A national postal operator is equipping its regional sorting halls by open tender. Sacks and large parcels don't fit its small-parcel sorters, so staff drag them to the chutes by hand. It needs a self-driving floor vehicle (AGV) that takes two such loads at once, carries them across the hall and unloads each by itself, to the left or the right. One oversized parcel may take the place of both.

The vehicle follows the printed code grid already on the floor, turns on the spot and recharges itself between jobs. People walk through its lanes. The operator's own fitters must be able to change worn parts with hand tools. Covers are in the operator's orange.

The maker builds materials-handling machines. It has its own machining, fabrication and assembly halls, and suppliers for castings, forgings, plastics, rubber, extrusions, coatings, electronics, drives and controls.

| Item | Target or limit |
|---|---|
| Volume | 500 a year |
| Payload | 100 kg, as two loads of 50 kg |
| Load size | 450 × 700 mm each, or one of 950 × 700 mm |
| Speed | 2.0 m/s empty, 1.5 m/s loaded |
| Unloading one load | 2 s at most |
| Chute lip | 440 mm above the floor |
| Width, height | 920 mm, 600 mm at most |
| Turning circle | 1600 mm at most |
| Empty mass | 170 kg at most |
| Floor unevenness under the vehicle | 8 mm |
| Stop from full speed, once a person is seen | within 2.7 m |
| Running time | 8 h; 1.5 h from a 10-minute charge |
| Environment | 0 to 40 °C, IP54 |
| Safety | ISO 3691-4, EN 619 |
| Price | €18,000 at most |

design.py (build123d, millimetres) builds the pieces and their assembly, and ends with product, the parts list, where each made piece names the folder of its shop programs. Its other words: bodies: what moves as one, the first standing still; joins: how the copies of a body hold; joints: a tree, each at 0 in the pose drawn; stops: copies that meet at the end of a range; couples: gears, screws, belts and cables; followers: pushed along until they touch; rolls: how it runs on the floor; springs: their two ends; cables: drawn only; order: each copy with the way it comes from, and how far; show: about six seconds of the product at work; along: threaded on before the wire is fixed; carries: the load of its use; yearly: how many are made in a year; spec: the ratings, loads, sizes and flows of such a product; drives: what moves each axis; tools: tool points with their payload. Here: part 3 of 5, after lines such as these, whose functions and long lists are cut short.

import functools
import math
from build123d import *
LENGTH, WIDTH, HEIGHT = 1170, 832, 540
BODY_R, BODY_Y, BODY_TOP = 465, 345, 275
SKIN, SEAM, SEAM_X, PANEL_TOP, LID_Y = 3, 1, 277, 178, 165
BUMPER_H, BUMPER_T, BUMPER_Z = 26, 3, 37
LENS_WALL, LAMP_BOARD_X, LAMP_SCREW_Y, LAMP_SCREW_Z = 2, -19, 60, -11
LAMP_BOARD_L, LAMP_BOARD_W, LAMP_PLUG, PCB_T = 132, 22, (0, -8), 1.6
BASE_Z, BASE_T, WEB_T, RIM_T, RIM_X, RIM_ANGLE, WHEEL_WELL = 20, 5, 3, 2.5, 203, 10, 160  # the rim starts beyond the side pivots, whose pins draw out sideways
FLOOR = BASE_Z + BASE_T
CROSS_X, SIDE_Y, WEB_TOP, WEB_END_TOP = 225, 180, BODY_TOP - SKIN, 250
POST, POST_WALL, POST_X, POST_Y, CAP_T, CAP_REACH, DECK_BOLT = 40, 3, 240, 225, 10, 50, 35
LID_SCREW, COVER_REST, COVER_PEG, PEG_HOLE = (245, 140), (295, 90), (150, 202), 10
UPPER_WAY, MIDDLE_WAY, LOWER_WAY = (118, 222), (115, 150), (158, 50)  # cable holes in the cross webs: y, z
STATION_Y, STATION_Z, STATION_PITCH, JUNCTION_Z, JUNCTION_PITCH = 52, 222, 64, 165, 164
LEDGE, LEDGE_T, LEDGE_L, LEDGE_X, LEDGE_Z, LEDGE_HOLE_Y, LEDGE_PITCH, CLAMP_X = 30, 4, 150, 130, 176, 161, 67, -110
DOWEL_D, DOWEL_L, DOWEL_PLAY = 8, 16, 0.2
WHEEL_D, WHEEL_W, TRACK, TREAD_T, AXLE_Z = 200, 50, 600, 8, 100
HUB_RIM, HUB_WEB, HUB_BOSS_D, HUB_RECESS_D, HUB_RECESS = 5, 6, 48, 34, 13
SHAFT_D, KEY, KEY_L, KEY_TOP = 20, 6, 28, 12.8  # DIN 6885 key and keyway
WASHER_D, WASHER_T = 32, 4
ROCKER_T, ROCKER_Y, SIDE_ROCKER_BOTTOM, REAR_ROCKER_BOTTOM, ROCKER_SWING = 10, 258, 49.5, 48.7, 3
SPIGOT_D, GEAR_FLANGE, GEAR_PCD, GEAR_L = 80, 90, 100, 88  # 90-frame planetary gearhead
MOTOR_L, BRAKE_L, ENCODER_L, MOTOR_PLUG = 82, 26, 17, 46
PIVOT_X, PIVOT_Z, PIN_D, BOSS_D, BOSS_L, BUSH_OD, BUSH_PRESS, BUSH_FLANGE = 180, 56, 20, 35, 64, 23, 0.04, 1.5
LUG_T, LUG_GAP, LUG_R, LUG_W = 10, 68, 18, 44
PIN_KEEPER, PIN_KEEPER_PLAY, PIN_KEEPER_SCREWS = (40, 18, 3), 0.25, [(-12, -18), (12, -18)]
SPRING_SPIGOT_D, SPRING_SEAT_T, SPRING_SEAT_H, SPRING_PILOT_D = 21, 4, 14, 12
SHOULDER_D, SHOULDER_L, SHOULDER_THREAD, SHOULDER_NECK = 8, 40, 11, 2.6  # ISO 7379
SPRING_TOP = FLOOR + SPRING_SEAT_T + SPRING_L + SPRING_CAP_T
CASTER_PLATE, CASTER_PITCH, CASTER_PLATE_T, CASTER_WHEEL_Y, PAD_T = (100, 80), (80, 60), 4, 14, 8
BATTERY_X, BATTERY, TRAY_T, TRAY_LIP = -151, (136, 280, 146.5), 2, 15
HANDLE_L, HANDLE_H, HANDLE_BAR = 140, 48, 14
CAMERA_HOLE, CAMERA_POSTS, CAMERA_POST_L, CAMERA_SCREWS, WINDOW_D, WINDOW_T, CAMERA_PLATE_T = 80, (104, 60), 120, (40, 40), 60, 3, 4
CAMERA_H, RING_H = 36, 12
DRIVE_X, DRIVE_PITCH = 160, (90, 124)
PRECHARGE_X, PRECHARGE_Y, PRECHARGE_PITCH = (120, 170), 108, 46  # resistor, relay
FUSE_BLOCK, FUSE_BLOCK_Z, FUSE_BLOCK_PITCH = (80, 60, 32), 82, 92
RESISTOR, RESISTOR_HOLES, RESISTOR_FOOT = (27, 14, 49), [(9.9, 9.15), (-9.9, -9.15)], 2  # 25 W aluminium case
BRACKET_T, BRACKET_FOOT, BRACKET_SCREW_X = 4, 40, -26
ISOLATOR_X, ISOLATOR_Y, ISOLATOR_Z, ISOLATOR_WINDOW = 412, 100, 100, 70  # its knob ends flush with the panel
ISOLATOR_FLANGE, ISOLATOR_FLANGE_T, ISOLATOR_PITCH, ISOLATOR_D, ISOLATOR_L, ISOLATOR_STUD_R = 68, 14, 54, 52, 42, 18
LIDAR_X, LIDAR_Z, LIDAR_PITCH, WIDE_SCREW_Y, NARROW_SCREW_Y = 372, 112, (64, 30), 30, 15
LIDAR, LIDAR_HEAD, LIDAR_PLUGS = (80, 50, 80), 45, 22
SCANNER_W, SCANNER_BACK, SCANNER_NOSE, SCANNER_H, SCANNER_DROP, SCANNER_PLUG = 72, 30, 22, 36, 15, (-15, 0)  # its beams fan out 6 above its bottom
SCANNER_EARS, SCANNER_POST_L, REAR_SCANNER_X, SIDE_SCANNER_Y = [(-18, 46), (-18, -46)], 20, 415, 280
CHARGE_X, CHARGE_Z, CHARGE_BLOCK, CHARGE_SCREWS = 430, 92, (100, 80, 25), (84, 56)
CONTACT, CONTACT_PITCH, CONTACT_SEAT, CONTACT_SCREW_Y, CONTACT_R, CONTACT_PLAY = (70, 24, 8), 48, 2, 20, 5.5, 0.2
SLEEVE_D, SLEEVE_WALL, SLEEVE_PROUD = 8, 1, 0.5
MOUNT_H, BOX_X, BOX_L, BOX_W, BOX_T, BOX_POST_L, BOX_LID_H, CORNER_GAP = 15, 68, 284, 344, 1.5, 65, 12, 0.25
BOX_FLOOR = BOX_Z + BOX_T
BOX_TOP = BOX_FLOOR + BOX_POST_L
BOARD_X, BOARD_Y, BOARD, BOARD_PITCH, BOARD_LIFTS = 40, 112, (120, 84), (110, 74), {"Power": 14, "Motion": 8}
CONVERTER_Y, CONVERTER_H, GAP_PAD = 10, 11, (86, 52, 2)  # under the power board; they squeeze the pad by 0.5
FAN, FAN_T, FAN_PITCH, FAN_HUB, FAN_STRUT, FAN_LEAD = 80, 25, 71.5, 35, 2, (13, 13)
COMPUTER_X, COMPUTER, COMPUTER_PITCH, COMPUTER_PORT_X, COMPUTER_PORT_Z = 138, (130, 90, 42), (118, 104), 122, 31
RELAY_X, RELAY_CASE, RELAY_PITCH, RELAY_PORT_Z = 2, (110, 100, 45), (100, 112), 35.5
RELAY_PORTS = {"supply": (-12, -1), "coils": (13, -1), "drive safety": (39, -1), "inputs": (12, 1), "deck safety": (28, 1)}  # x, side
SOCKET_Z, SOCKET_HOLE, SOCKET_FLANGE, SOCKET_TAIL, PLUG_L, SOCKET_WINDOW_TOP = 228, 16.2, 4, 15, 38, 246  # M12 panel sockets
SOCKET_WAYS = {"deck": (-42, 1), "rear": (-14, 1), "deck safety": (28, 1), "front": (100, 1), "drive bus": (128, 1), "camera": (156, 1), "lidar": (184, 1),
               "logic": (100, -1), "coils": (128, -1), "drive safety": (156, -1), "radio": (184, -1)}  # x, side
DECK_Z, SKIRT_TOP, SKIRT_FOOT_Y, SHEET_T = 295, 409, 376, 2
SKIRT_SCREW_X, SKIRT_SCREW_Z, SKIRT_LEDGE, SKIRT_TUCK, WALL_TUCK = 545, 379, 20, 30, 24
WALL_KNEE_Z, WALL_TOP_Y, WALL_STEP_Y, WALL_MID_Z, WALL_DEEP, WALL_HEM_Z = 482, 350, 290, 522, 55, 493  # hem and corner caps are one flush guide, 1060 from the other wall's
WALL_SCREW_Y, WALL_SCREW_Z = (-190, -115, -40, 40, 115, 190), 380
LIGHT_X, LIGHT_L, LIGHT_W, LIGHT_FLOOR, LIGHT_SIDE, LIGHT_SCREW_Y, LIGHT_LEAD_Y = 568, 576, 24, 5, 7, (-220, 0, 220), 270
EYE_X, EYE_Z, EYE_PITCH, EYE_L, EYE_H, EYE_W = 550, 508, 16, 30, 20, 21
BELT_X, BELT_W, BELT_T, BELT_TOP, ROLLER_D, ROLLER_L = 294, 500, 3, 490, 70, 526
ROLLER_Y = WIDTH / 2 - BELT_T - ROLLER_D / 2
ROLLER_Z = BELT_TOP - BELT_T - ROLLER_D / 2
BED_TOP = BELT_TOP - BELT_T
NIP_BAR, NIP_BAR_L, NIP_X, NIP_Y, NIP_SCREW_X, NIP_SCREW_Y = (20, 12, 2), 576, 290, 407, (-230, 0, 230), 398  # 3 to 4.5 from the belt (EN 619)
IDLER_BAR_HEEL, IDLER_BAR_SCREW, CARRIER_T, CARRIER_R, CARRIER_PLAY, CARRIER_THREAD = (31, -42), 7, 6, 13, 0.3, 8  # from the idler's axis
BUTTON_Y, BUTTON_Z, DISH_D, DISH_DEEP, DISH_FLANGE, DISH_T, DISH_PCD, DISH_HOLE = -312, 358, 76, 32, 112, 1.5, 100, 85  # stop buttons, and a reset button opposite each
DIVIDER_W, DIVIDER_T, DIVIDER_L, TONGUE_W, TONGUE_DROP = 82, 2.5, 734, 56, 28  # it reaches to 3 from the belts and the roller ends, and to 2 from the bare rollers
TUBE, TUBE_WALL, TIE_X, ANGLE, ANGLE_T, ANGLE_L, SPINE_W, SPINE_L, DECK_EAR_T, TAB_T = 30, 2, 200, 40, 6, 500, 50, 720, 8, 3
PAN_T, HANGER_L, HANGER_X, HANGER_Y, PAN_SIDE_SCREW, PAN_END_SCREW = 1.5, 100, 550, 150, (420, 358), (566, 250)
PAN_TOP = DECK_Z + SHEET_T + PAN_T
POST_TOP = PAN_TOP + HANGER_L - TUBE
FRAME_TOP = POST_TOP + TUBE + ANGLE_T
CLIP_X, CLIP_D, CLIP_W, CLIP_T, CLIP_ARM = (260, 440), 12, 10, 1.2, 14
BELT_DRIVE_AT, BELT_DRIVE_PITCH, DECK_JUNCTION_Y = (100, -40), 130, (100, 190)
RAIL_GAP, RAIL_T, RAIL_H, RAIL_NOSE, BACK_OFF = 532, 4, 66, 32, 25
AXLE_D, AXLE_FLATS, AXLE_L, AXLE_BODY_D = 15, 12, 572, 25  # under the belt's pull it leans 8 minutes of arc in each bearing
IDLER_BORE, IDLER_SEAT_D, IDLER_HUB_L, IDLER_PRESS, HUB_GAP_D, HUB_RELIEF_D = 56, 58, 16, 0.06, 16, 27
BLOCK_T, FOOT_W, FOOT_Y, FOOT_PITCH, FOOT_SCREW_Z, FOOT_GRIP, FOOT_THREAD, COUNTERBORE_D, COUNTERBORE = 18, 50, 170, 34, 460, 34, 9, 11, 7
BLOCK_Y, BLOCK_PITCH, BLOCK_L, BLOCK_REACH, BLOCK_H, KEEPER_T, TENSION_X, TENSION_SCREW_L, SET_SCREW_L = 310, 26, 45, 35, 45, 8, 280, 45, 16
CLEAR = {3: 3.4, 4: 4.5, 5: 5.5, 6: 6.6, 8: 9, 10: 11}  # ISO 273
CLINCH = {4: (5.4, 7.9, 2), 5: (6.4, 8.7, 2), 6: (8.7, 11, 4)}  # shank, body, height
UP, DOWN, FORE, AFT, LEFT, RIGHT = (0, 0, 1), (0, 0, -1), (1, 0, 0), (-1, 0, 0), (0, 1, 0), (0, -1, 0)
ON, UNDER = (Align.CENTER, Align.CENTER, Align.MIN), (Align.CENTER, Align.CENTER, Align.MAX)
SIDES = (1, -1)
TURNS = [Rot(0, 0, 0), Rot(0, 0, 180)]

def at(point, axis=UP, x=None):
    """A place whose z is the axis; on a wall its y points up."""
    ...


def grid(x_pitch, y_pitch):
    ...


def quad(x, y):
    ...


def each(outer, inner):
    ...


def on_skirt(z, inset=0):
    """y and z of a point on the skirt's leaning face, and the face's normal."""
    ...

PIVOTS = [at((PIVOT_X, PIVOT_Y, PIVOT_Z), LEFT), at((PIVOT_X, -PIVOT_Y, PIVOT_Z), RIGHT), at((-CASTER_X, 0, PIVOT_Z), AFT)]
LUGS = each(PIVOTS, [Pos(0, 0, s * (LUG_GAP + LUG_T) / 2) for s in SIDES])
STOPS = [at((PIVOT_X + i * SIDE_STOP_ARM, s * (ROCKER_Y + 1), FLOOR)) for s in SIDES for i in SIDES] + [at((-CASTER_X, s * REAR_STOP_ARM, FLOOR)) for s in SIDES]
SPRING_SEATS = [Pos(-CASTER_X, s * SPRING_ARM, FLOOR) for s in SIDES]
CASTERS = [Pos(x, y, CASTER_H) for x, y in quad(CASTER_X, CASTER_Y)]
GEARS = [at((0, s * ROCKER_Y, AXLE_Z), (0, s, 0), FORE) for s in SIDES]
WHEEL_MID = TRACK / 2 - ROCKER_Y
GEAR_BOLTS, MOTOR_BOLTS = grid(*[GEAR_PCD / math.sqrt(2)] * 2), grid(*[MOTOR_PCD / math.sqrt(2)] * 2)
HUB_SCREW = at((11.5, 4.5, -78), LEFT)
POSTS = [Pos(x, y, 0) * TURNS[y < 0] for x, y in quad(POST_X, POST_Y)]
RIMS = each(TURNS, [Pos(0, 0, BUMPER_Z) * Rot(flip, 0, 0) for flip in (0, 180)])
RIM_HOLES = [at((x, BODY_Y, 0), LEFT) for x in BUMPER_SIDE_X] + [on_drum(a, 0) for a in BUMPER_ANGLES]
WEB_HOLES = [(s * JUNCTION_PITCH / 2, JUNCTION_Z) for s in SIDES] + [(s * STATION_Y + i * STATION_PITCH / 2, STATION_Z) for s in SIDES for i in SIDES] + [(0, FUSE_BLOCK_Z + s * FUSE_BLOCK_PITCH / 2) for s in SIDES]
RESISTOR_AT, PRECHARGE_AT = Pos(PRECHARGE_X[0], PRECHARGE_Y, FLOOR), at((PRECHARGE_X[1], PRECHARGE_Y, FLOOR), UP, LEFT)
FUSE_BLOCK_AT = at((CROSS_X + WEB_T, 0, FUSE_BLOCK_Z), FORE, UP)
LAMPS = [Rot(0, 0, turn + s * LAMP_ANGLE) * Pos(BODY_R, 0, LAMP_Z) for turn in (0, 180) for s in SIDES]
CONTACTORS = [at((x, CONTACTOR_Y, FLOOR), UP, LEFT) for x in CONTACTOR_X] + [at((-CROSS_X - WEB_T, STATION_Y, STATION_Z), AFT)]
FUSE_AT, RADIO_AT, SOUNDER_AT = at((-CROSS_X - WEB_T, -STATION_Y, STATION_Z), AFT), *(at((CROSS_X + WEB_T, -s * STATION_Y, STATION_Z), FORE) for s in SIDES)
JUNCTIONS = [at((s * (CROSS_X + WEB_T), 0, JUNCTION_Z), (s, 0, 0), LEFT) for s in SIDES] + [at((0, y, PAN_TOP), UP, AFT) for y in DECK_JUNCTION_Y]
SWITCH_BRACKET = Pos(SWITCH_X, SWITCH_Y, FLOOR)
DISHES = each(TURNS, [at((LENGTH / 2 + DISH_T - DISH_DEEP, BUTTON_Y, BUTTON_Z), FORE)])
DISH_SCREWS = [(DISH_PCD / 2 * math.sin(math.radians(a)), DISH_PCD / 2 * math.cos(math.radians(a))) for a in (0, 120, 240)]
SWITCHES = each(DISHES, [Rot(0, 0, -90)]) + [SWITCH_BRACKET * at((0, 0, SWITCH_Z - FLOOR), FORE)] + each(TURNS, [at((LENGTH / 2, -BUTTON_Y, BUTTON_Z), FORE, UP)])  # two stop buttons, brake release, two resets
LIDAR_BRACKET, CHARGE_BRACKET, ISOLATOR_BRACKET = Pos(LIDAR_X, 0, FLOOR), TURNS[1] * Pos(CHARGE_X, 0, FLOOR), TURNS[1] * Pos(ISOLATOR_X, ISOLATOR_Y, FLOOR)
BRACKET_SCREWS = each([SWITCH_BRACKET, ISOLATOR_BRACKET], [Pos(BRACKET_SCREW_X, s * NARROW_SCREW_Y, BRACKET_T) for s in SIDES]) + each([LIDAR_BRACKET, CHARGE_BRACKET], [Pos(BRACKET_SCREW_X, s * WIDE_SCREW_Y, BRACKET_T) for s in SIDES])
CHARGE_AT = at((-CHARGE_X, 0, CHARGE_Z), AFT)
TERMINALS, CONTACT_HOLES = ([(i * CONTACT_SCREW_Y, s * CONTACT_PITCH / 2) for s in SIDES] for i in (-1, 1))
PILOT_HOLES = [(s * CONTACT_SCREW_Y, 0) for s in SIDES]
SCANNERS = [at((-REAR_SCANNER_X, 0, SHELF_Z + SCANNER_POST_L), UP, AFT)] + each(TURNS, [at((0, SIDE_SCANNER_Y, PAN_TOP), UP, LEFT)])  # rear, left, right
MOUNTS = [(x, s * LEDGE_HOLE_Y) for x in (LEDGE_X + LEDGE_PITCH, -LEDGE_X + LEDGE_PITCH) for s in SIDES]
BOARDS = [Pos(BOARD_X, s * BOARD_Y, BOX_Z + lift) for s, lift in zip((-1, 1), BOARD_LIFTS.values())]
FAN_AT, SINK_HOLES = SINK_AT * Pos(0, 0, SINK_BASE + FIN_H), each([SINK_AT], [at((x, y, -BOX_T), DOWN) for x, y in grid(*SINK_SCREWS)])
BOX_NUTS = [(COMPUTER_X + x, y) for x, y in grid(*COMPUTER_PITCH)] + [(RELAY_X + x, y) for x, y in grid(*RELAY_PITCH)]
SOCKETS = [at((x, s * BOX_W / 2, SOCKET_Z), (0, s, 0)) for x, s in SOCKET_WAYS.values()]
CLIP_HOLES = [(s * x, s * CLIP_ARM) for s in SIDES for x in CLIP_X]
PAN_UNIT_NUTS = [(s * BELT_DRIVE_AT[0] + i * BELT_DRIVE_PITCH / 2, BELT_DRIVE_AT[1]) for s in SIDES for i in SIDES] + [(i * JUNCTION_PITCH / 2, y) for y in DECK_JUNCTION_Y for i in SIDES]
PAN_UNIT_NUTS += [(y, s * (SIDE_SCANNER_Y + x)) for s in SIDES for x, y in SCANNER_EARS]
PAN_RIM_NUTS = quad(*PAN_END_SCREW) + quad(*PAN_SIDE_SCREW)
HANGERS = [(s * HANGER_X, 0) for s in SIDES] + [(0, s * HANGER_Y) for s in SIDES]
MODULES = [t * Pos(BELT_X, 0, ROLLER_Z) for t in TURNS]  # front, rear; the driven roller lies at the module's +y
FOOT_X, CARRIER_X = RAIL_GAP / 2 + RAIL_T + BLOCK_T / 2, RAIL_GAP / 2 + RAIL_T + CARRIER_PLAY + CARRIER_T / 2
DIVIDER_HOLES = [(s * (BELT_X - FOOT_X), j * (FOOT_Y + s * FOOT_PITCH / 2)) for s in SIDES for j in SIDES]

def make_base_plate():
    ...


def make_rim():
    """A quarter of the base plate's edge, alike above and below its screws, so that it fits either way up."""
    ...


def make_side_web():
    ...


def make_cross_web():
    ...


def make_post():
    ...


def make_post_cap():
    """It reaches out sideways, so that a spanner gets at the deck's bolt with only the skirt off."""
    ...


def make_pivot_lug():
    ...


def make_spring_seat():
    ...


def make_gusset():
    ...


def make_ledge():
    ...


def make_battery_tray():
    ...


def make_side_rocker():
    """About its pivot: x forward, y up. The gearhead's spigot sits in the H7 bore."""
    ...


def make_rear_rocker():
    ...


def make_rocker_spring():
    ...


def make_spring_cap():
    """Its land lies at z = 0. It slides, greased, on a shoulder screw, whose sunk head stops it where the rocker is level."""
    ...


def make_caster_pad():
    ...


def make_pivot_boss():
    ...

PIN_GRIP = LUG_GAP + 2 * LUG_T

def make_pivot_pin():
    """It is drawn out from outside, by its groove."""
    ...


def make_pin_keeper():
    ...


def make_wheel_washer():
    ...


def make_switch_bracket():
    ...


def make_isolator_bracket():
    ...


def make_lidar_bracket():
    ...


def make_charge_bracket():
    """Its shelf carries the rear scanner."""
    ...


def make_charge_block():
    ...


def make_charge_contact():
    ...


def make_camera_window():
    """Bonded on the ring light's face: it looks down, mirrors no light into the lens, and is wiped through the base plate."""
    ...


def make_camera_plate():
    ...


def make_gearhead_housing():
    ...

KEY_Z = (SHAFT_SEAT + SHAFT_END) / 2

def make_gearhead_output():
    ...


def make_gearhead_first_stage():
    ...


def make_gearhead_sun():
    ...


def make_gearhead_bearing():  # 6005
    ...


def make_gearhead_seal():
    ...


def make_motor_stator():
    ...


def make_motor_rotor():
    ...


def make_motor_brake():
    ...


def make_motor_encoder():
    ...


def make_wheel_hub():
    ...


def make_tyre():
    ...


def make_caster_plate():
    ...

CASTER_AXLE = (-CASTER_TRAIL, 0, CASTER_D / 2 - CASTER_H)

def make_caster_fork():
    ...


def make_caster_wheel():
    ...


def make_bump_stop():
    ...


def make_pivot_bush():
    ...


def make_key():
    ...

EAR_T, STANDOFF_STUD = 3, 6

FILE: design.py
def cased_unit(size, holes, plugs=(), round_body=False):
    """A case on a flange with screw holes; plugs are (x, y, z, direction, diameter, length), drawn plugged in."""
    reach = [max([size[k] / 2] + [abs(h[k]) + 6 for h in holes]) for k in (0, 1)]
    with BuildPart() as unit:
        with BuildSketch():
            RectangleRounded(2 * reach[0], 2 * reach[1], 4)
            with Locations(*holes):
                Circle(CLEAR[4] / 2, mode=Mode.SUBTRACT)
        extrude(amount=EAR_T)
        with BuildSketch():
            Circle(size[0] / 2 - 0.5) if round_body else RectangleRounded(size[0] - 1, size[1] - 1, 3)
        extrude(amount=size[2])
        chamfer(unit.edges().group_by(Axis.Z)[-1], 1.5)
        for x, y, z, way, d, length in plugs:
            with Locations(at(Vector(x, y, z) - Vector(way), way)):
                Cylinder(d / 2, length + 1, align=ON)
    return unit.part


def pair(pitch):
    return [(s * pitch / 2, 0) for s in SIDES]


DRIVE_H, PLUG_H = 42, 12
DRIVE_PLUGS = {"left power": (-20, 40), "left encoder": (-42, 20), "right encoder": (-42, -20), "right power": (-20, -40), "plus": (41, -40), "minus": (15, -40), "safety": (41, -8), "bus": (41, 36)}
JUNCTION_PORTS, TRUNK_PORT = [(x, y) for y in (-12, 12) for x in (-58, -30, -2, 26)], (56, 0)
JUNCTION_H, PORT_H, TRUNK_H, CONTACTOR_H, PRECHARGE_H, STUD_H = 22, 16, 30, 52, 30, 8
PRECHARGE_PLUGS = {"in": (-7, 8), "out": (-7, -8), "coil": (8, 0)}
FUSE_WAYS = {"minus": (22, 1), "belts": (7, 1), "precharge": (-8, 1), "logic": (-23, 1), "dock": (-23, -1), "resistor": (7, -1)}  # height, side
FUSE_WAY_Z, FUSE_OUTLETS = 22, {"belts": (16, 10), "logic": (-16, 10)}
BELT_DRIVE_PLUGS = {"motor": (0, 26), "power in": (-40, -22), "power out": (40, -22), "bus in": (-40, 22), "bus out": (40, 22)}
BATTERY_PLUGS = {"plus": (-34, -92), "minus": (-34, -UPPER_WAY[0] - 5), "charge minus": (-34, UPPER_WAY[0] + 5), "bus": (-34, 92)}


def make_wheel_drive():
    return cased_unit((104, 108, DRIVE_H), grid(*DRIVE_PITCH), [(x, y, DRIVE_H, UP, 13, PLUG_H) for x, y in DRIVE_PLUGS.values()])


def make_belt_drive():
    return cased_unit((112, 76, 24), pair(BELT_DRIVE_PITCH), [(x, y, 24, UP, 13, 10) for x, y in BELT_DRIVE_PLUGS.values()])


def make_contactor():
    return cased_unit((44, 44, CONTACTOR_H), pair(STATION_PITCH), [(0, s * 11, CONTACTOR_H, UP, 11, STUD_H) for s in SIDES] + [(14, 0, CONTACTOR_H, UP, 6, STUD_H)], True)


def make_main_fuse():
    return cased_unit((50, 26, 24), pair(STATION_PITCH), [(s * 14, 0, 24, UP, 11, STUD_H) for s in SIDES])


def make_fuse_block():
    """Four separate fused ways and a minus bar under one cover; each outlet is a plug with its own minus."""
    studs = [(x, s * (FUSE_BLOCK[1] - 1) / 2, FUSE_WAY_Z, (0, s, 0), 10, STUD_H) for x, s in FUSE_WAYS.values()]
    return cased_unit(FUSE_BLOCK, pair(FUSE_BLOCK_PITCH), studs + [(x, y, FUSE_BLOCK[2], UP, 18, STUD_H) for x, y in FUSE_OUTLETS.values()])


def make_precharge_relay():
    return cased_unit((32, 32, PRECHARGE_H), pair(PRECHARGE_PITCH), [(x, y, PRECHARGE_H, UP, 8, STUD_H) for x, y in PRECHARGE_PLUGS.values()])


def make_precharge_resistor():
    length, width, overall = RESISTOR
    with BuildPart() as resistor:
        Box(width, length, width, align=ON)
        chamfer(resistor.edges().filter_by(Axis.Y).group_by(Axis.Z)[-1], 3)
        with BuildSketch():
            with Locations(*RESISTOR_HOLES):
                Rectangle(8, 8.7)
                Circle(1.6, mode=Mode.SUBTRACT)
        extrude(amount=RESISTOR_FOOT)
        with Locations(at((0, 0, width / 2), LEFT)):
            Cylinder(1.5, overall)
    return resistor.part


def make_radio():
    return cased_unit((50, 60, 28), pair(STATION_PITCH), [(s * 15, 14, 28, UP, 9, 70) for s in SIDES] + [(0, -16, 28, UP, 12, PLUG_H)])


def make_sounder():
    return cased_unit((44, 44, 24), pair(STATION_PITCH), [(0, -12, 24, UP, 7, 6)], True)


def make_junction_box():
    return cased_unit((150, 48, JUNCTION_H), pair(JUNCTION_PITCH), [(x, y, JUNCTION_H, UP, 13, PORT_H) for x, y in JUNCTION_PORTS] + [(*TRUNK_PORT, JUNCTION_H, UP, 26, TRUNK_H)])


COMPUTER_PORTS = {**{n: SOCKET_WAYS[n] for n in ("radio", "camera", "lidar")}, "serial": (COMPUTER_PORT_X, 1), "supply": (COMPUTER_PORT_X, -1)}  # x, side


def make_computer():
    plugs = [(x - COMPUTER_X, s * (COMPUTER[1] - 1) / 2, COMPUTER_PORT_Z, (0, s, 0), 12, PLUG_H) for x, s in COMPUTER_PORTS.values()]
    with BuildPart() as computer:
        add(cased_unit(COMPUTER, grid(*COMPUTER_PITCH), plugs))
        with Locations((0, 0, COMPUTER[2])):  # cooling ribs
            with GridLocations(0, 8, 1, 10):
                Box(140, 4, 12, mode=Mode.SUBTRACT)
    return computer.part


def make_safety_relay():
    return cased_unit(RELAY_CASE, grid(*RELAY_PITCH), [(x - RELAY_X, s * (RELAY_CASE[1] - 1) / 2, RELAY_PORT_Z, (0, s, 0), 12, STUD_H) for x, s in RELAY_PORTS.values()])


def make_battery():
    with BuildPart() as battery:
        Box(*BATTERY, align=ON)
        chamfer(battery.edges(), 2)
        with Locations(*[(x, y, BATTERY[2]) for x, y in BATTERY_PLUGS.values()]):
            Cylinder(7, 10, align=ON)
        with BuildSketch(Plane.YZ.shift_origin((0, 0, BATTERY[2]))):  # carrying handle, over the centre of mass
            RectangleRounded(HANDLE_L, 2 * HANDLE_H, 1.5 * HANDLE_BAR)
            RectangleRounded(HANDLE_L - 2 * HANDLE_BAR, 2 * (HANDLE_H - HANDLE_BAR), HANDLE_BAR / 2, mode=Mode.SUBTRACT)
        extrude(amount=HANDLE_BAR / 2, both=True)
    return battery.part


def make_floor_camera():
    with BuildPart() as camera:
        Box(56, 56, CAMERA_H, align=UNDER)
        fillet(camera.edges().filter_by(Axis.Z), 4)
        with Locations((0, 0, -CAMERA_H)):  # ring light round the lens
            Cylinder(WINDOW_D / 2, RING_H, align=UNDER)
        with Locations((0, 0, -CAMERA_H - RING_H)):
            Hole(18, 8)
        with Locations((0, 0, -CAMERA_H)):
            Cylinder(12, 10, align=UNDER)
        with Locations(at((28, 0, -16), FORE)):
            Cylinder(6.5, 16, align=ON)
        with Locations(*grid(*CAMERA_SCREWS)):
            Hole(4 / 2, 8)
    return camera.part


def make_lidar():
    """Its back lies on the bracket at z = 0; y is up."""
    with BuildPart() as lidar:
        Box(*LIDAR, align=ON)
        fillet(lidar.edges().filter_by(Axis.Y), 3)
        with Locations(at((0, LIDAR[1] / 2, LIDAR[2] / 2), LEFT)):
            Cone(38, 32, LIDAR_HEAD, align=ON)
        with Locations(*pair(LIDAR_PLUGS)):
            Cylinder(7, PORT_H, align=UNDER)
        with Locations(*grid(*LIDAR_PITCH)):
            Hole(4 / 2, 8)
    return lidar.part


def make_scanner():
    """Its ears lie on z = 0, and it looks along +x."""
    with BuildPart() as scanner:
        with BuildSketch(Plane.XY.offset(-SCANNER_DROP)) as outline:
            Ellipse(SCANNER_NOSE, SCANNER_W / 2)
            Rectangle(SCANNER_BACK, SCANNER_W, align=(Align.MAX, Align.CENTER))
            fillet(outline.vertices().group_by(Axis.X)[0], 3)
        extrude(amount=SCANNER_H)
        with BuildSketch():
            with Locations((SCANNER_EARS[0][0], 0)):
                RectangleRounded(16, 2 * SCANNER_EARS[0][1] + 12, 4)
            with Locations(*SCANNER_EARS):
                Circle(CLEAR[4] / 2, mode=Mode.SUBTRACT)
        extrude(amount=EAR_T)
        with Locations((*SCANNER_PLUG, SCANNER_H - SCANNER_DROP)):
            Cylinder(6.5, PLUG_H, align=ON)
    return scanner.part


def make_fan_frame():
    """It blows toward -z."""
    bore = FAN / 2 - 2
    with BuildPart() as frame:
        with BuildSketch():
            RectangleRounded(FAN, FAN, 4)
            Circle(bore, mode=Mode.SUBTRACT)
            with Locations(*grid(FAN_PITCH, FAN_PITCH)):
                Circle(CLEAR[4] / 2, mode=Mode.SUBTRACT)
        extrude(amount=FAN_T)
        with BuildSketch(Plane.XY.offset(FAN_T - FAN_STRUT)):  # finger guard
            for r in (bore - 6, bore - 13):
                Circle(r)
                Circle(r - 1, mode=Mode.SUBTRACT)
        extrude(amount=FAN_STRUT)
        with BuildSketch(Plane.XY, Plane.XY.offset(FAN_T - FAN_STRUT)):
            Circle(FAN_HUB / 2)
            Rectangle(FAN - 2, 3)
            Rectangle(3, FAN - 2)
        extrude(amount=FAN_STRUT)
    return frame.part


def make_fan_rotor():  # its blades are drawn flat
    height = FAN_T - 2 * FAN_STRUT - 0.6
    with BuildPart() as rotor:
        with Locations((0, 0, FAN_T / 2)):
            with PolarLocations(FAN / 3, 7):
                Box(FAN / 3, height, 1.2, rotation=(50, 0, 0))
            Cylinder(FAN / 2 - 3, height, mode=Mode.INTERSECT)
            Cylinder(FAN_HUB / 2, height)
    return rotor.part


def make_gap_pad():
    with BuildPart() as pad:
        Box(*GAP_PAD, align=ON)
    return pad.part


def make_beam_sensor():
    """It lies on its side at z = 0 and looks along -x."""
    with BuildPart() as sensor:
        Box(EYE_L, EYE_H, EYE_W, align=ON)
        chamfer(sensor.edges(), 1)
        with Locations(*pair(EYE_PITCH)):
            Hole(3 / 2, 7)
    return sensor.part


def make_light_strip():
    with BuildPart() as strip:
        Box(LIGHT_L - 12, 12, 1, align=ON)
        with GridLocations(16.5, 0, 34, 1):
            Box(5, 5, 2.4, align=ON)
    return strip.part


def switch_body(collar_h, stem_d=0):
    with BuildPart() as body:
        Cylinder(14.75, collar_h, align=ON)
        fillet(body.edges().group_by(Axis.Z)[-1], 1.2)
        Cylinder(11, 13, align=UNDER)
        Cylinder(8, 17, align=UNDER)
        with Locations((0, 0, -17)):  # the contact block snaps over this bead
            Cone(8, 8.5, 2, align=UNDER)
        if stem_d:
            with Locations((0, 0, collar_h)):
                Hole(stem_d / 2 + 0.15, 2)
            with Locations((0, 0, collar_h - 1)):
                Cylinder(stem_d / 2 + 1.15, 7.2, align=UNDER, mode=Mode.SUBTRACT)
    return body.part


def make_stop_head():
    with BuildPart() as head:
        with Locations((0, 0, 20)):
            Cylinder(20, 19, align=ON)
        fillet(head.edges().group_by(Axis.Z)[-1], 9.5)
        with Locations((0, 0, 7.9)):
            Cylinder(9, 14, align=ON)
            Cylinder(10, 2, align=ON)
    return head.part


def make_isolator_body():
    with BuildPart() as body:
        with BuildSketch():
            RectangleRounded(ISOLATOR_FLANGE, ISOLATOR_FLANGE, 6)
            with Locations(*grid(ISOLATOR_PITCH, ISOLATOR_PITCH)):
                Circle(CLEAR[5] / 2, mode=Mode.SUBTRACT)
        extrude(amount=ISOLATOR_FLANGE_T)
        Cylinder(ISOLATOR_D / 2, ISOLATOR_L, align=UNDER)
        with Locations((0, 0, -ISOLATOR_L)):  # M6 studs, with their nuts and lugs: the pack's pole lies across, the dock's upright
            with PolarLocations(ISOLATOR_STUD_R, 4):
                Cylinder(6.5, PORT_H, align=UNDER)
        with Locations((0, 0, ISOLATOR_FLANGE_T)):
            Hole(9.1, 2)
        with Locations((0, 0, ISOLATOR_FLANGE_T - 2)):
            Cylinder(10.1, 2.2, align=UNDER, mode=Mode.SUBTRACT)
    return body.part


def make_isolator_knob():
    with BuildPart() as knob:
        with Locations((0, 0, ISOLATOR_FLANGE_T + 0.1)):
            Cylinder(23, 8, align=ON)
            Box(12, 44, 28, align=ON)
        fillet(knob.edges().group_by(Axis.Z)[-1], 3)
        with Locations((0, 0, ISOLATOR_FLANGE_T - 4.1)):
            Cylinder(9, 5, align=ON)
            Cylinder(10, 2, align=ON)
    return knob.part


def make_release_knob():
    with BuildPart() as knob:
        with Locations((0, 0, 11.1)):
            Cylinder(14, 6, align=ON)
            Box(8, 26, 17, align=ON)
        with Locations((0, 0, 7.9)):
            Cylinder(9, 4, align=ON)
            Cylinder(10, 2, align=ON)
    return knob.part


def make_switch_nut():
    with BuildPart() as nut:
        Cylinder(14.5, 6, align=UNDER)
        with PolarLocations(14.5, 12):
            Cylinder(1.4, 6, align=UNDER, mode=Mode.SUBTRACT)
        Hole(11)
    return nut.part


def make_switch_contacts():
    with BuildPart() as contacts:
        with Locations((0, 0, -13)):
            Cylinder(9.5, 8, align=UNDER)
        with BuildSketch(Plane.XY.offset(-21)):
            RectangleRounded(30, 38, 2)
        extrude(amount=-26)
        with Locations((0, 0, -13)):
            Hole(8.05, 4)
        with Locations((0, 0, -16.95)):
            Cylinder(8.55, 2.2, align=UNDER, mode=Mode.SUBTRACT)
        with Locations(*[at((s * 8, 19, -36), LEFT) for s in SIDES]):
            Cylinder(5, 4, align=ON)
    return contacts.part


def make_box_socket():  # its insert and contacts are drawn as one with the shell
    with BuildPart() as socket:
        Cylinder(10, SOCKET_FLANGE, align=ON)
        Cylinder(16 / 2, SOCKET_TAIL, align=UNDER)
        with Locations((0, 0, SOCKET_FLANGE)):
            Hole(12 / 2, 9)
    return socket.part


def make_socket_nut():
    with BuildPart() as nut:
        add(hexagon(19, 3))
        Hole(16 / 2)
    return nut.part


def make_box_plug():
    with BuildPart() as plug:
        Cylinder(12 / 2, 8.5, align=UNDER)
        Cylinder(7.5, PLUG_L - 12, align=ON)
        with Locations((0, 0, PLUG_L)):
            Cone(6.5, 5, 12, align=UNDER)
    return plug.part


def mount_plate(stud):
    with BuildPart() as plate:
        Cylinder(7.2, 1.5, align=ON)
        if stud:
            Cylinder(4 / 2, stud, align=UNDER)
        else:
            Cylinder(3.1, 6, align=ON)
            Hole(4 / 2, 5)
    return plate.part


def make_mount_rubber():
    with BuildPart() as rubber:
        Cylinder(7.5, MOUNT_H - 3)
        with Locations((0, 0, MOUNT_H / 2)):
            Hole(3.12, 6.02)
    return rubber.part


def grommet(hole, bore, t):
    """Its flange lies on z = 0; the tapered lip is pushed through the panel."""
    r = hole / 2
    with BuildPart() as ring:
        with BuildSketch(Plane.XZ):
            Polygon((bore / 2, 2), (bore / 2, -t - 3), (r - 0.6, -t - 3), (r + 0.9, -t), (r, -t), (r, 0), (r + 2.5, 0), (r + 2.5, 1.2), (r + 1.7, 2), align=None)
        revolve(axis=Axis.Z)
    return ring.part


def make_cable_clip():
    r, bend = (CLIP_D + CLIP_T) / 2, 1 + CLIP_T / 2
    centre, upper = r + CLIP_T / 2, 1.5 * CLIP_T + 0.2
    fall = math.degrees(math.asin((centre - upper - bend) / (r + bend)))
    knee, end = (r + bend) * math.cos(math.radians(fall)), CLIP_ARM + CLIP_W / 2
    with BuildPart() as clip:
        with BuildLine(Plane.XZ) as path:
            Line((end, CLIP_T / 2), (0, CLIP_T / 2))
            CenterArc((0, centre), r, -90, -270 - fall)
            CenterArc((knee, upper + bend), bend, 180 - fall, 90 + fall)
            Line((knee, upper), (end, upper))
        with BuildSketch(Plane((end, 0, CLIP_T / 2), x_dir=LEFT, z_dir=AFT)):
            Rectangle(CLIP_W, CLIP_T)
        sweep(path=path.line)
        with Locations((CLIP_ARM, 0)):
            Hole(2.2)
    return clip.part


SACK = [(-254, 70, 8, 44, 0), (-228, 150, -2, 106, 2), (-175, 200, -14, 156, 3), (-90, 235, -24, 198, 3), (20, 245, -26, 224, 4), (115, 225, -18, 228, 7), (180, 150, 30, 204, 12), (222, 52, 112, 178, 6)]  # x, half width, bottom, top, depth of the folds
SACK_TUFT = [(210, 40, 121, 169, 10), (284, 120, 73, 217, 38)]


def sack_outline(half, bottom, top, fold):
    turns = [(math.radians(20 * k), fold * (k % 2)) for k in range(18)]
    return [((half - dent) * math.cos(a), (top + bottom) / 2 + ((top - bottom) / 2 - dent) * math.sin(a)) for a, dent in turns]


def make_sack():
    with BuildPart() as sack:
        for x, *section in SACK:
            with BuildSketch(Plane.YZ.offset(x)):
                with BuildLine():
                    Spline(*sack_outline(*section), periodic=True)
                make_face()
        loft()
        split(bisect_by=Plane.XY)
        for x, *section in SACK_TUFT:
            with BuildSketch(Plane.YZ.offset(x)):
                Polygon(*sack_outline(*section), align=None)
        loft(ruled=True)
    return sack.part

# Fasteners

def screw_shank(d, length):
    with BuildPart() as shank:
        Cylinder(d / 2, length, align=UNDER)
        chamfer(shank.edges().group_by(Axis.Z)[0], min(0.12 * d, 0.6))
    return shank.part


def hex_socket(z, across, depth):
    with BuildPart() as socket:
        with BuildSketch(Plane.XY.offset(z)):
            RegularPolygon(across / 2, 6, major_radius=False)
        extrude(amount=-depth)
    return socket.part


@functools.cache
def cap_screw(d, length):  # ISO 4762
    head, key = {3: (5.5, 2.5), 4: (7, 3), 5: (8.5, 4), 6: (10, 5), 8: (13, 6)}[d]
    with BuildPart() as screw:
        Cylinder(head / 2, d, align=ON)
        chamfer(screw.edges().group_by(Axis.Z)[-1], 0.09 * d)
        add(screw_shank(d, length))
        add(hex_socket(d, key, 0.55 * d), mode=Mode.SUBTRACT)
    return screw.part


@functools.cache
def button_screw(d, length):  # ISO 7380
    head, key = {3: (5.7, 2), 4: (7.6, 2.5), 5: (9.5, 3), 6: (10.5, 4)}[d]
    with BuildPart() as screw:
        with BuildSketch(Plane.XZ):
            with BuildLine():
                dome = RadiusArc((head / 2, 0.08 * d), (0.62 * key, 0.55 * d), -0.62 * head)
                Polyline(dome @ 1, (0, 0.55 * d), (0, 0), (head / 2, 0), dome @ 0)
            make_face()
        revolve(axis=Axis.Z)
        add(screw_shank(d, length))
        add(hex_socket(0.55 * d, key, 0.35 * d), mode=Mode.SUBTRACT)
    return screw.part


@functools.cache
def countersunk_screw(d, length):  # ISO 10642
    with BuildPart() as screw:
        Cone(d / 2, 1.12 * d, 0.62 * d, align=UNDER)
        add(screw_shank(d, length))
        add(hex_socket(0, (d + 1) / 2, 0.4 * d), mode=Mode.SUBTRACT)
    return screw.part


def make_shoulder_screw():  # ISO 7379
    with BuildPart() as screw:
        with Locations((0, 0, SHOULDER_L)):
            Cylinder(6.5, 5.5, align=ON)
        chamfer(screw.edges().group_by(Axis.Z)[-1], 0.5)
        Cylinder(SHOULDER_D / 2, SHOULDER_L, align=ON)
        Cylinder(2.3, SHOULDER_NECK, align=UNDER)
        with Locations((0, 0, -SHOULDER_NECK)):
            add(screw_shank(6, SHOULDER_THREAD - SHOULDER_NECK))
        add(hex_socket(SHOULDER_L + 5.5, 4, 3.3), mode=Mode.SUBTRACT)
    return screw.part


def make_tapping_screw():
    with BuildPart() as screw:
        Cylinder(2.75, 2.4, align=ON)
        fillet(screw.edges().group_by(Axis.Z)[-1], 1.2)
        Cylinder(1.45, 7.2, align=UNDER)
        with Locations((0, 0, -7.2)):
            Cone(0.3, 1.45, 2.3, align=UNDER)
    return screw.part


def hexagon(across, height):
    with BuildPart() as body:
        with BuildSketch():
            RegularPolygon(across / 2, 6, major_radius=False)
        extrude(amount=height)
    return body.part


def hex_bolt(d, length):  # ISO 4017
    with BuildPart() as bolt:
        add(hexagon(1.6 * d, 0.64 * d))
        add(screw_shank(d, length))
    return bolt.part


def set_screw(d, length):  # ISO 4026
    with BuildPart() as screw:
        add(screw_shank(d, length))
        add(hex_socket(0, d / 2, 0.6 * d), mode=Mode.SUBTRACT)
    return screw.part


def make_deck_washer():  # ISO 7089
    with BuildPart() as washer:
        Cylinder(10, 2, align=ON)
        Hole(5.25)
    return washer.part


def make_deck_dowel():  # ISO 2338
    with BuildPart() as dowel:
        Cylinder(DOWEL_D / 2, DOWEL_L, align=ON)
        chamfer(dowel.edges().filter_by(GeomType.CIRCLE), 0.1 * DOWEL_D)
    return dowel.part


@functools.cache
def clinch_nut(d):
    shank, body, height = CLINCH[d]
    with BuildPart() as nut:
        Cylinder(body / 2, height, align=ON)
        Cylinder(shank / 2, 0.9, align=UNDER)
        Hole(d / 2)
    return nut.part


def board_standoff(length):
    with BuildPart() as standoff:
        Cylinder(4.2 / 2, length, align=ON)
        Hole(3 / 2)
    return standoff.part


def hex_standoff(length):
    with BuildPart() as standoff:
        add(hexagon(7, length))
        add(screw_shank(4, STANDOFF_STUD))
        with Locations((0, 0, length)):
            Hole(4 / 2, 10)
    return standoff.part


def make_rubber_pad():
    with BuildPart() as pad:
        Cone(8.4, 10, 3, align=UNDER)
    return pad.part


# Places of the copies

def lifted(points, z, axis=UP):
    return [at((x, y, z), axis) for x, y in points]


def both_ends(reach):
    """The two places reach along z, each facing outward."""
    return [at((0, 0, s * reach), (0, 0, s)) for s in SIDES]


BOX_MOUNTS = lifted(MOUNTS, LEDGE_Z)
MOTORS = each(GEARS, [Pos(0, 0, -GEAR_L)])
WHEELS = each(GEARS, [Pos(0, 0, WHEEL_MID)])
RECESS_Z = WHEEL_W / 2 - HUB_RECESS
CAMERA_Z = FLOOR + CAMERA_POST_L
CONTACTS = each([CHARGE_AT], [Pos(0, s * CONTACT_PITCH / 2, CHARGE_BLOCK[2] - CONTACT_SEAT) for s in SIDES])
LIDAR_AT, ISOLATOR_AT = at((LIDAR_X, 0, LIDAR_Z), FORE), ISOLATOR_BRACKET * at((0, 0, ISOLATOR_Z - FLOOR), FORE)
DRIVE_AT, BATTERY_AT = Pos(DRIVE_X, 0, FLOOR), Pos(BATTERY_X, 0, FLOOR + TRAY_T)
COMPUTER_AT, RELAY = Pos(COMPUTER_X, 0, BOX_FLOOR), Pos(RELAY_X, 0, BOX_FLOOR)
SOCKET_NUTS, PLUGS = each(SOCKETS, [at((0, 0, -BOX_T), DOWN)]), each(SOCKETS, [Pos(0, 0, SOCKET_FLANGE)])
LAMP_BOARDS = each(LAMPS, [at((LAMP_BOARD_X - PCB_T, 0, 0), FORE)])
RAILS = each(MODULES, [at((s * RAIL_GAP / 2, 0, 0), (s, 0, 0)) for s in SIDES])
ROLLERS, IDLERS = (each(MODULES, [at((0, s * ROLLER_Y, 0), FORE)]) for s in SIDES)
CARRIERS = each(MODULES, [at((s * CARRIER_X, -ROLLER_Y, 0), AFT, RIGHT) for s in SIDES])
IDLER_BARS = each(MODULES, [Pos(0, -ROLLER_Y - IDLER_BAR_HEEL[0], IDLER_BAR_HEEL[1])])
IDLER_ENDS = each(IDLERS, both_ends(ROLLER_L / 2 - IDLER_HUB_L))
TENSIONERS = each(MODULES, [at((s * (RAIL_GAP / 2 + RAIL_T), -BLOCK_Y, 0), (s, 0, 0), RIGHT) for s in SIDES])
KEEPERS = each(MODULES, [at((s * (RAIL_GAP / 2 + RAIL_T + KEEPER_T / 2), ROLLER_Y, 0), FORE, RIGHT) * Pos(0, 0, -KEEPER_T / 2) for s in SIDES])
FEET = each(RAILS, [Pos(s * FOOT_Y, FRAME_TOP - ROLLER_Z, RAIL_T) for s in SIDES])
LIGHTS = each(TURNS, [at((LIGHT_X, 0, WALL_MID_Z), UP, LEFT)])
EYES = each(TURNS, [at((EYE_X, s * (WALL_STEP_Y + SHEET_T), EYE_Z), (0, s, 0), FORE) for s in SIDES])
WEB_WAYS = [at((side * (CROSS_X + WEB_T), s * y, z), (side, 0, 0)) for side, (y, z), signs in ((-1, UPPER_WAY, SIDES), (-1, LOWER_WAY, SIDES), (1, MIDDLE_WAY, [-1])) for s in signs]
PIN_KEEPERS = each(PIVOTS, [Pos(0, 0, PIN_GRIP / 2)])
DECK_BOLTS = each(POSTS, [Pos(0, DECK_BOLT, POST_TOP + DECK_EAR_T)])
DOWELS = each(POSTS[::3], [Pos(0, 0, POST_TOP - DOWEL_L / 2)])
NIP_SCREWS = each(TURNS, lifted([(NIP_X + x, NIP_SCREW_Y) for x in NIP_SCREW_X], SKIRT_TOP))
DISH_NUTS = each(DISHES, lifted(DISH_SCREWS, DISH_DEEP - DISH_T - SHEET_T, DOWN))
RIM_NUTS = each(RIMS, each(RIM_HOLES, [at((0, 0, -SKIN - RIM_T), DOWN)]))
WEB_NUTS = each(TURNS, [at((CROSS_X, y, z), AFT) for y, z in WEB_HOLES])
TAB_NUTS = each(TURNS, [at(point, -normal) for point, normal in [on_skirt(SKIRT_SCREW_Z, SHEET_T + TAB_T)]])
PEGS = each(TURNS, lifted([(s * COVER_PEG[0], COVER_PEG[1]) for s in SIDES], WEB_TOP))
ON_EAR = lambda holes: lifted(holes, EAR_T)
SCREWS = {  # name: standard, size, length, places; those in metal get medium thread locker, but for the terminals'
    "Caster screw": ("ISO4762", 8, 12, each(CASTERS, lifted(grid(*CASTER_PITCH), -CASTER_PLATE_T, DOWN))),
    "Gearhead screw": ("ISO4762", 6, 20, each(GEARS, lifted(GEAR_BOLTS, -10, DOWN))),
    "Motor screw": ("ISO4762", 5, 16, each(MOTORS, lifted(MOTOR_BOLTS, -7, DOWN))),
    "Hub clamp screw": ("ISO4762", 4, 14, each(GEARS, [HUB_SCREW])),
    "Wheel screw": ("ISO4762", 8, 20, each(WHEELS, [Pos(0, 0, RECESS_Z + WASHER_T)])),  # the key takes the torque
    "Pin keeper screw": ("ISO4762", 5, 10, each(PIN_KEEPERS, lifted(PIN_KEEPER_SCREWS, PIN_KEEPER[2]))),
    "Resistor screw": ("ISO4762", 3, 6, each([RESISTOR_AT], lifted(RESISTOR_HOLES, RESISTOR_FOOT))),
    "Bracket screw": ("ISO4762", 5, 10, BRACKET_SCREWS),
    "Isolator screw": ("ISO4762", 5, 20, each([ISOLATOR_AT], lifted(grid(ISOLATOR_PITCH, ISOLATOR_PITCH), ISOLATOR_FLANGE_T))),
    "Lidar screw": ("ISO4762", 4, 10, each([LIDAR_AT], lifted(grid(*LIDAR_PITCH), -BRACKET_T, DOWN))),
    "Contact screw": ("ISO4762", 5, 30, each([CHARGE_AT], lifted(CONTACT_HOLES, 0, DOWN) + lifted(TERMINALS, -SLEEVE_PROUD, DOWN))),
    "Pilot screw": ("ISO4762", 5, 25, each([CHARGE_AT], lifted(PILOT_HOLES, 0, DOWN))),
    "Scanner screw": ("ISO4762", 4, 8, each(SCANNERS[:1], ON_EAR(SCANNER_EARS))),
    "Charge block screw": ("ISO4762", 5, 20, each([CHARGE_AT], lifted(grid(*CHARGE_SCREWS), -BRACKET_T, DOWN))),
    "Camera screw": ("ISO10642", 4, 10, lifted(grid(*CAMERA_SCREWS) + grid(*CAMERA_POSTS), CAMERA_Z + CAMERA_PLATE_T)),
    "Switchgear screw": ("ISO4762", 4, 8, each([DRIVE_AT], ON_EAR(grid(*DRIVE_PITCH))) + each([*CONTACTORS, FUSE_AT, RADIO_AT, SOUNDER_AT], ON_EAR(pair(STATION_PITCH))) + each(JUNCTIONS[:2], ON_EAR(pair(JUNCTION_PITCH)))
                         + each([FUSE_BLOCK_AT], ON_EAR(pair(FUSE_BLOCK_PITCH))) + each([PRECHARGE_AT], ON_EAR(pair(PRECHARGE_PITCH)))),
    "Clamp screw": ("ISO7380", 4, 6, lifted([(CLAMP_X, s * LEDGE_HOLE_Y) for s in SIDES], LEDGE_Z + TRAY_T)),
    "Board screw": ("ISO4762", 3, 6, each(BOARDS, lifted(grid(*BOARD_PITCH), PCB_T))),
    "Sink screw": ("ISO7380", 4, 8, SINK_HOLES),
    "Fan screw": ("ISO4762", 4, 45, each([FAN_AT], lifted(grid(FAN_PITCH, FAN_PITCH), FAN_T))),
    "Box unit screw": ("ISO4762", 4, 8, lifted(BOX_NUTS, BOX_FLOOR + EAR_T)),
    "Box lid screw": ("ISO7380", 4, 8, lifted(MOUNTS, BOX_TOP + BOX_T)),
    "Peg screw": ("ISO4762", 5, 6, PEGS),
    "Lid screw": ("ISO7380", 5, 8, lifted(quad(*LID_SCREW), BODY_TOP)),
    "Bumper screw": ("ISO10642", 4, 12, each(RIMS, each(RIM_HOLES, [Pos(0, 0, BUMPER_T)]))),
    "Hanger screw": ("ISO7380", 4, 8, lifted(HANGERS, PAN_TOP - PAN_T, DOWN)),
    "Pan unit screw": ("ISO4762", 4, 8, lifted(PAN_UNIT_NUTS, PAN_TOP + EAR_T)),
    "Clip screw": ("ISO7380", 4, 8, lifted(CLIP_HOLES, PAN_TOP + 2 * CLIP_T + 0.2)),
    "Deck bolt": ("ISO4017", 10, 20, each(DECK_BOLTS, [Pos(0, 0, 2)])),
    "Tension screw": ("ISO4026", 6, TENSION_SCREW_L, each(MODULES, [at((s * TENSION_X, -BLOCK_Y - BLOCK_REACH - TENSION_SCREW_L, 0), RIGHT) for s in SIDES])),  # with a locking patch; turned from the robot's side
    "Idler bar screw": ("ISO7380", 3, 8, each(IDLER_BARS, [at((s * CARRIER_X, 0, IDLER_BAR_SCREW), RIGHT) for s in SIDES])),
    "Keeper set screw": ("ISO4026", 4, SET_SCREW_L, each(MODULES, [Pos(s * (RAIL_GAP / 2 + RAIL_T + KEEPER_T / 2), ROLLER_Y, AXLE_FLATS / 2 + SET_SCREW_L) for s in SIDES])),
    "Tension block screw": ("ISO4762", 6, 20, each(TENSIONERS, [Pos(0, s * BLOCK_PITCH / 2, BLOCK_T - COUNTERBORE) for s in SIDES])),
    "Keeper screw": ("ISO4762", 6, 18, each(MODULES, [at((s * (RAIL_GAP / 2 + RAIL_T + KEEPER_T), BLOCK_Y, i * BLOCK_PITCH / 2), (s, 0, 0)) for s in SIDES for i in SIDES])),
    "Rail screw": ("ISO4762", 6, 20, each(FEET, [Pos(s * FOOT_PITCH / 2, FOOT_SCREW_Z - FRAME_TOP, BLOCK_T - COUNTERBORE) for s in SIDES])),
    "Foot screw": ("ISO4762", 6, 40, each(FEET, [at((0, FOOT_GRIP, BLOCK_T / 2), LEFT)])),
    "Divider screw": ("ISO10642", 3, 10, lifted(DIVIDER_HOLES, BED_TOP + DIVIDER_T)),
    "Sensor screw": ("ISO4762", 3, 6, each(EYES, lifted(pair(EYE_PITCH), -SHEET_T, DOWN))),
    "Light screw": ("ISO4762", 3, 6, each(LIGHTS, lifted([(y, 0) for y in LIGHT_SCREW_Y], -SHEET_T, DOWN))),
    "Wall screw": ("ISO7380", 6, 10, each(TURNS, [at((LENGTH / 2, y, WALL_SCREW_Z), FORE) for y in WALL_SCREW_Y])),
    "Dish screw": ("ISO7380", 4, 8, each(DISHES, lifted(DISH_SCREWS, DISH_DEEP))),
    "Nip bar screw": ("ISO7380", 4, 8, each(NIP_SCREWS, [Pos(0, 0, NIP_BAR[2])])),
    "Skirt screw": ("ISO7380", 5, 8, each(TURNS, [Pos(i * SKIRT_SCREW_X, 0, 0) * at(*on_skirt(SKIRT_SCREW_Z)) for i in (-1, 0, 1)])),
    "Pan rim screw": ("ISO7380", 4, 6, lifted(PAN_RIM_NUTS, DECK_Z, DOWN)),
}


def placed(part, places):
    return [place * part for place in places]


def screws(name):
    standard, d, length, places = SCREWS[name]
    return placed({"ISO4762": cap_screw, "ISO7380": button_screw, "ISO10642": countersunk_screw, "ISO4017": hex_bolt, "ISO4026": set_screw}[standard](d, length), places)


if __name__ == "__main__":
    assembly = Compound(children=[
        Pos(0, 0, BASE_Z) * make_base_plate(),  # Base plate-1
        *placed(make_rim(), RIMS),  # Rim
        *placed(clinch_nut(4), RIM_NUTS),  # Rim clinch nut
        *placed(make_side_web(), each(TURNS, [Pos(0, SIDE_Y, 0)])),  # Side web
        *placed(make_cross_web(), each(TURNS, [Pos(CROSS_X, 0, 0)])),  # Cross web
        *placed(clinch_nut(4), WEB_NUTS),  # Web clinch nut
        *placed(clinch_nut(5), lifted(quad(*LID_SCREW), WEB_TOP - WEB_T, DOWN)),  # Lid clinch nut
        *placed(clinch_nut(5), each(PEGS, [at((0, 0, -WEB_T), DOWN)])),  # Peg clinch nut
        *screws("Peg screw"),  # Peg screw
        *placed(make_post(), lifted(quad(POST_X, POST_Y), FLOOR)),  # Post
        *placed(make_post_cap(), each(POSTS, [Pos(0, 0, POST_TOP - CAP_T)])),  # Post cap
        *placed(make_deck_dowel(), DOWELS),  # Deck dowel
        *placed(make_pivot_lug(), LUGS),  # Pivot lug
        *placed(make_spring_seat(), SPRING_SEATS),  # Spring seat
        *placed(make_gusset(), [at((-CROSS_X - WEB_T, s * (LUG_W + WEB_T) / 2, FLOOR), LEFT) for s in SIDES]),  # Gusset
        *placed(make_ledge(), each(TURNS, [at((s * LEDGE_X, SIDE_Y, LEDGE_Z), DOWN) for s in SIDES])),  # Ledge
        Pos(BATTERY_X, 0, FLOOR) * make_battery_tray(),  # Battery tray-1
        *placed(make_bump_stop(), STOPS),  # Bump stop
        *placed(make_rocker_spring(), each(SPRING_SEATS, [Pos(0, 0, SPRING_SEAT_T)])),  # Rocker spring
        *placed(make_spring_cap(), each(SPRING_SEATS, [Pos(0, 0, SPRING_TOP - FLOOR)])),  # Spring cap
        *placed(make_shoulder_screw(), each(SPRING_SEATS, [Pos(0, 0, SPRING_SEAT_H)])),  # Shoulder screw
        *placed(grommet(30, 24, WEB_T), WEB_WAYS),  # Web grommet
        *placed(make_side_rocker(), [at((PIVOT_X, s * (ROCKER_Y + ROCKER_T / 2), PIVOT_Z), RIGHT) for s in SIDES]),  # Side rocker
        PIVOTS[2] * make_rear_rocker(),  # Rear rocker-1
        *placed(make_pivot_boss(), PIVOTS),  # Pivot boss
        *placed(make_caster_pad(), [c * Pos(0, 0, PAD_T / 2) * r for c, r in zip(CASTERS, (Rot(0, 0, 0), Rot(180, 0, 0), Rot(0, 180, 0), Rot(0, 0, 180)))]),  # Caster pad
        *placed(make_pivot_bush(), each(PIVOTS, both_ends(BOSS_L / 2))),  # Pivot bush
        *placed(make_pivot_pin(), each(PIVOTS, [Pos(0, 0, -PIN_GRIP / 2)])),  # Pivot pin
        *placed(make_pin_keeper(), PIN_KEEPERS),  # Pin keeper
        *screws("Pin keeper screw"),  # Pin keeper screw
        *placed(make_caster_plate(), CASTERS),  # Caster plate
        *placed(make_caster_fork(), CASTERS),  # Caster fork
        *placed(make_caster_wheel(), each(CASTERS, [Pos(0, s * CASTER_WHEEL_Y, 0) * at(CASTER_AXLE, (0, s, 0)) for s in SIDES])),  # Caster wheel
        *screws("Caster screw"),  # Caster screw
        *placed(make_gearhead_housing(), GEARS),  # Gearhead housing
        *placed(make_gearhead_output(), GEARS),  # Gearhead output
        *placed(make_gearhead_first_stage(), GEARS),  # Gearhead first stage
        *placed(make_gearhead_sun(), GEARS),  # Gearhead sun
        *placed(make_gearhead_bearing(), each(GEARS, [Pos(0, 0, -24), Pos(0, 0, -10)])),  # Gearhead bearing
        *placed(make_gearhead_seal(), each(GEARS, [Pos(0, 0, 3)])),  # Gearhead seal
        *screws("Gearhead screw"),  # Gearhead screw
        *placed(make_motor_stator(), MOTORS),  # Motor stator
        *placed(make_motor_rotor(), MOTORS),  # Motor rotor
        *placed(make_motor_brake(), each(MOTORS, [Pos(0, 0, -MOTOR_L - BRAKE_L / 2)])),  # Motor brake
        *placed(make_motor_encoder(), each(MOTORS, [Pos(0, 0, -MOTOR_L - BRAKE_L)])),  # Motor encoder
        *screws("Motor screw"),  # Motor screw
        *screws("Hub clamp screw"),  # Hub clamp screw
        *placed(make_key(), each(GEARS, [at((SHAFT_D / 2 - 3.5, 0, KEY_Z), FORE, UP)])),  # Wheel key
        *placed(make_wheel_hub(), WHEELS),  # Wheel hub
        *placed(make_tyre(), WHEELS),  # Tyre
        *placed(make_wheel_washer(), each(WHEELS, [Pos(0, 0, RECESS_Z)])),  # Wheel washer
        *screws("Wheel screw"),  # Wheel screw
        Pos(0, 0, CAMERA_Z - CAMERA_H - RING_H - WINDOW_T) * make_camera_window(),  # Camera window-1
        *placed(hex_standoff(CAMERA_POST_L), lifted(grid(*CAMERA_POSTS), FLOOR)),  # Camera post
        Pos(0, 0, CAMERA_Z) * make_camera_plate(),  # Camera plate-1
        Pos(0, 0, CAMERA_Z) * make_floor_camera(),  # Floor camera-1
        *screws("Camera screw"),  # Camera screw
        DRIVE_AT * make_wheel_drive(),  # Wheel drive-1
        *placed(make_contactor(), CONTACTORS),  # Contactor
        RESISTOR_AT * make_precharge_resistor(),  # Precharge resistor-1
        *screws("Resistor screw"),  # Resistor screw
        PRECHARGE_AT * make_precharge_relay(),  # Precharge relay-1
        FUSE_AT * make_main_fuse(),  # Main fuse-1
        FUSE_BLOCK_AT * make_fuse_block(),  # Fuse block-1
        RADIO_AT * make_radio(),  # Radio-1
        SOUNDER_AT * make_sounder(),  # Sounder-1
        *placed(make_junction_box(), JUNCTIONS),  # Junction box
        *screws("Switchgear screw"),  # Switchgear screw
        SWITCH_BRACKET * make_switch_bracket(),  # Switch bracket-1
        LIDAR_BRACKET * make_lidar_bracket(),  # Lidar bracket-1
        CHARGE_BRACKET * make_charge_bracket(),  # Charge bracket-1
        ISOLATOR_BRACKET * make_isolator_bracket(),  # Isolator bracket-1
        *screws("Bracket screw"),  # Bracket screw
        SWITCHES[2] * switch_body(11, 18),  # Release switch body-1
        SWITCHES[2] * make_release_knob(),  # Release switch knob-1
        SWITCHES[2] * Pos(0, 0, -BRACKET_T) * make_switch_nut(),  # Release switch nut-1
        SWITCHES[2] * make_switch_contacts(),  # Release switch contacts-1
        ISOLATOR_AT * make_isolator_body(),  # Isolator body-1
        ISOLATOR_AT * make_isolator_knob(),  # Isolator knob-1
        *screws("Isolator screw"),  # Isolator screw
        LIDAR_AT * make_lidar(),  # Lidar-1
        *screws("Lidar screw"),  # Lidar screw
        CHARGE_AT * make_charge_block(),  # Charge block-1
        *placed(make_charge_contact(), CONTACTS),  # Charge contact
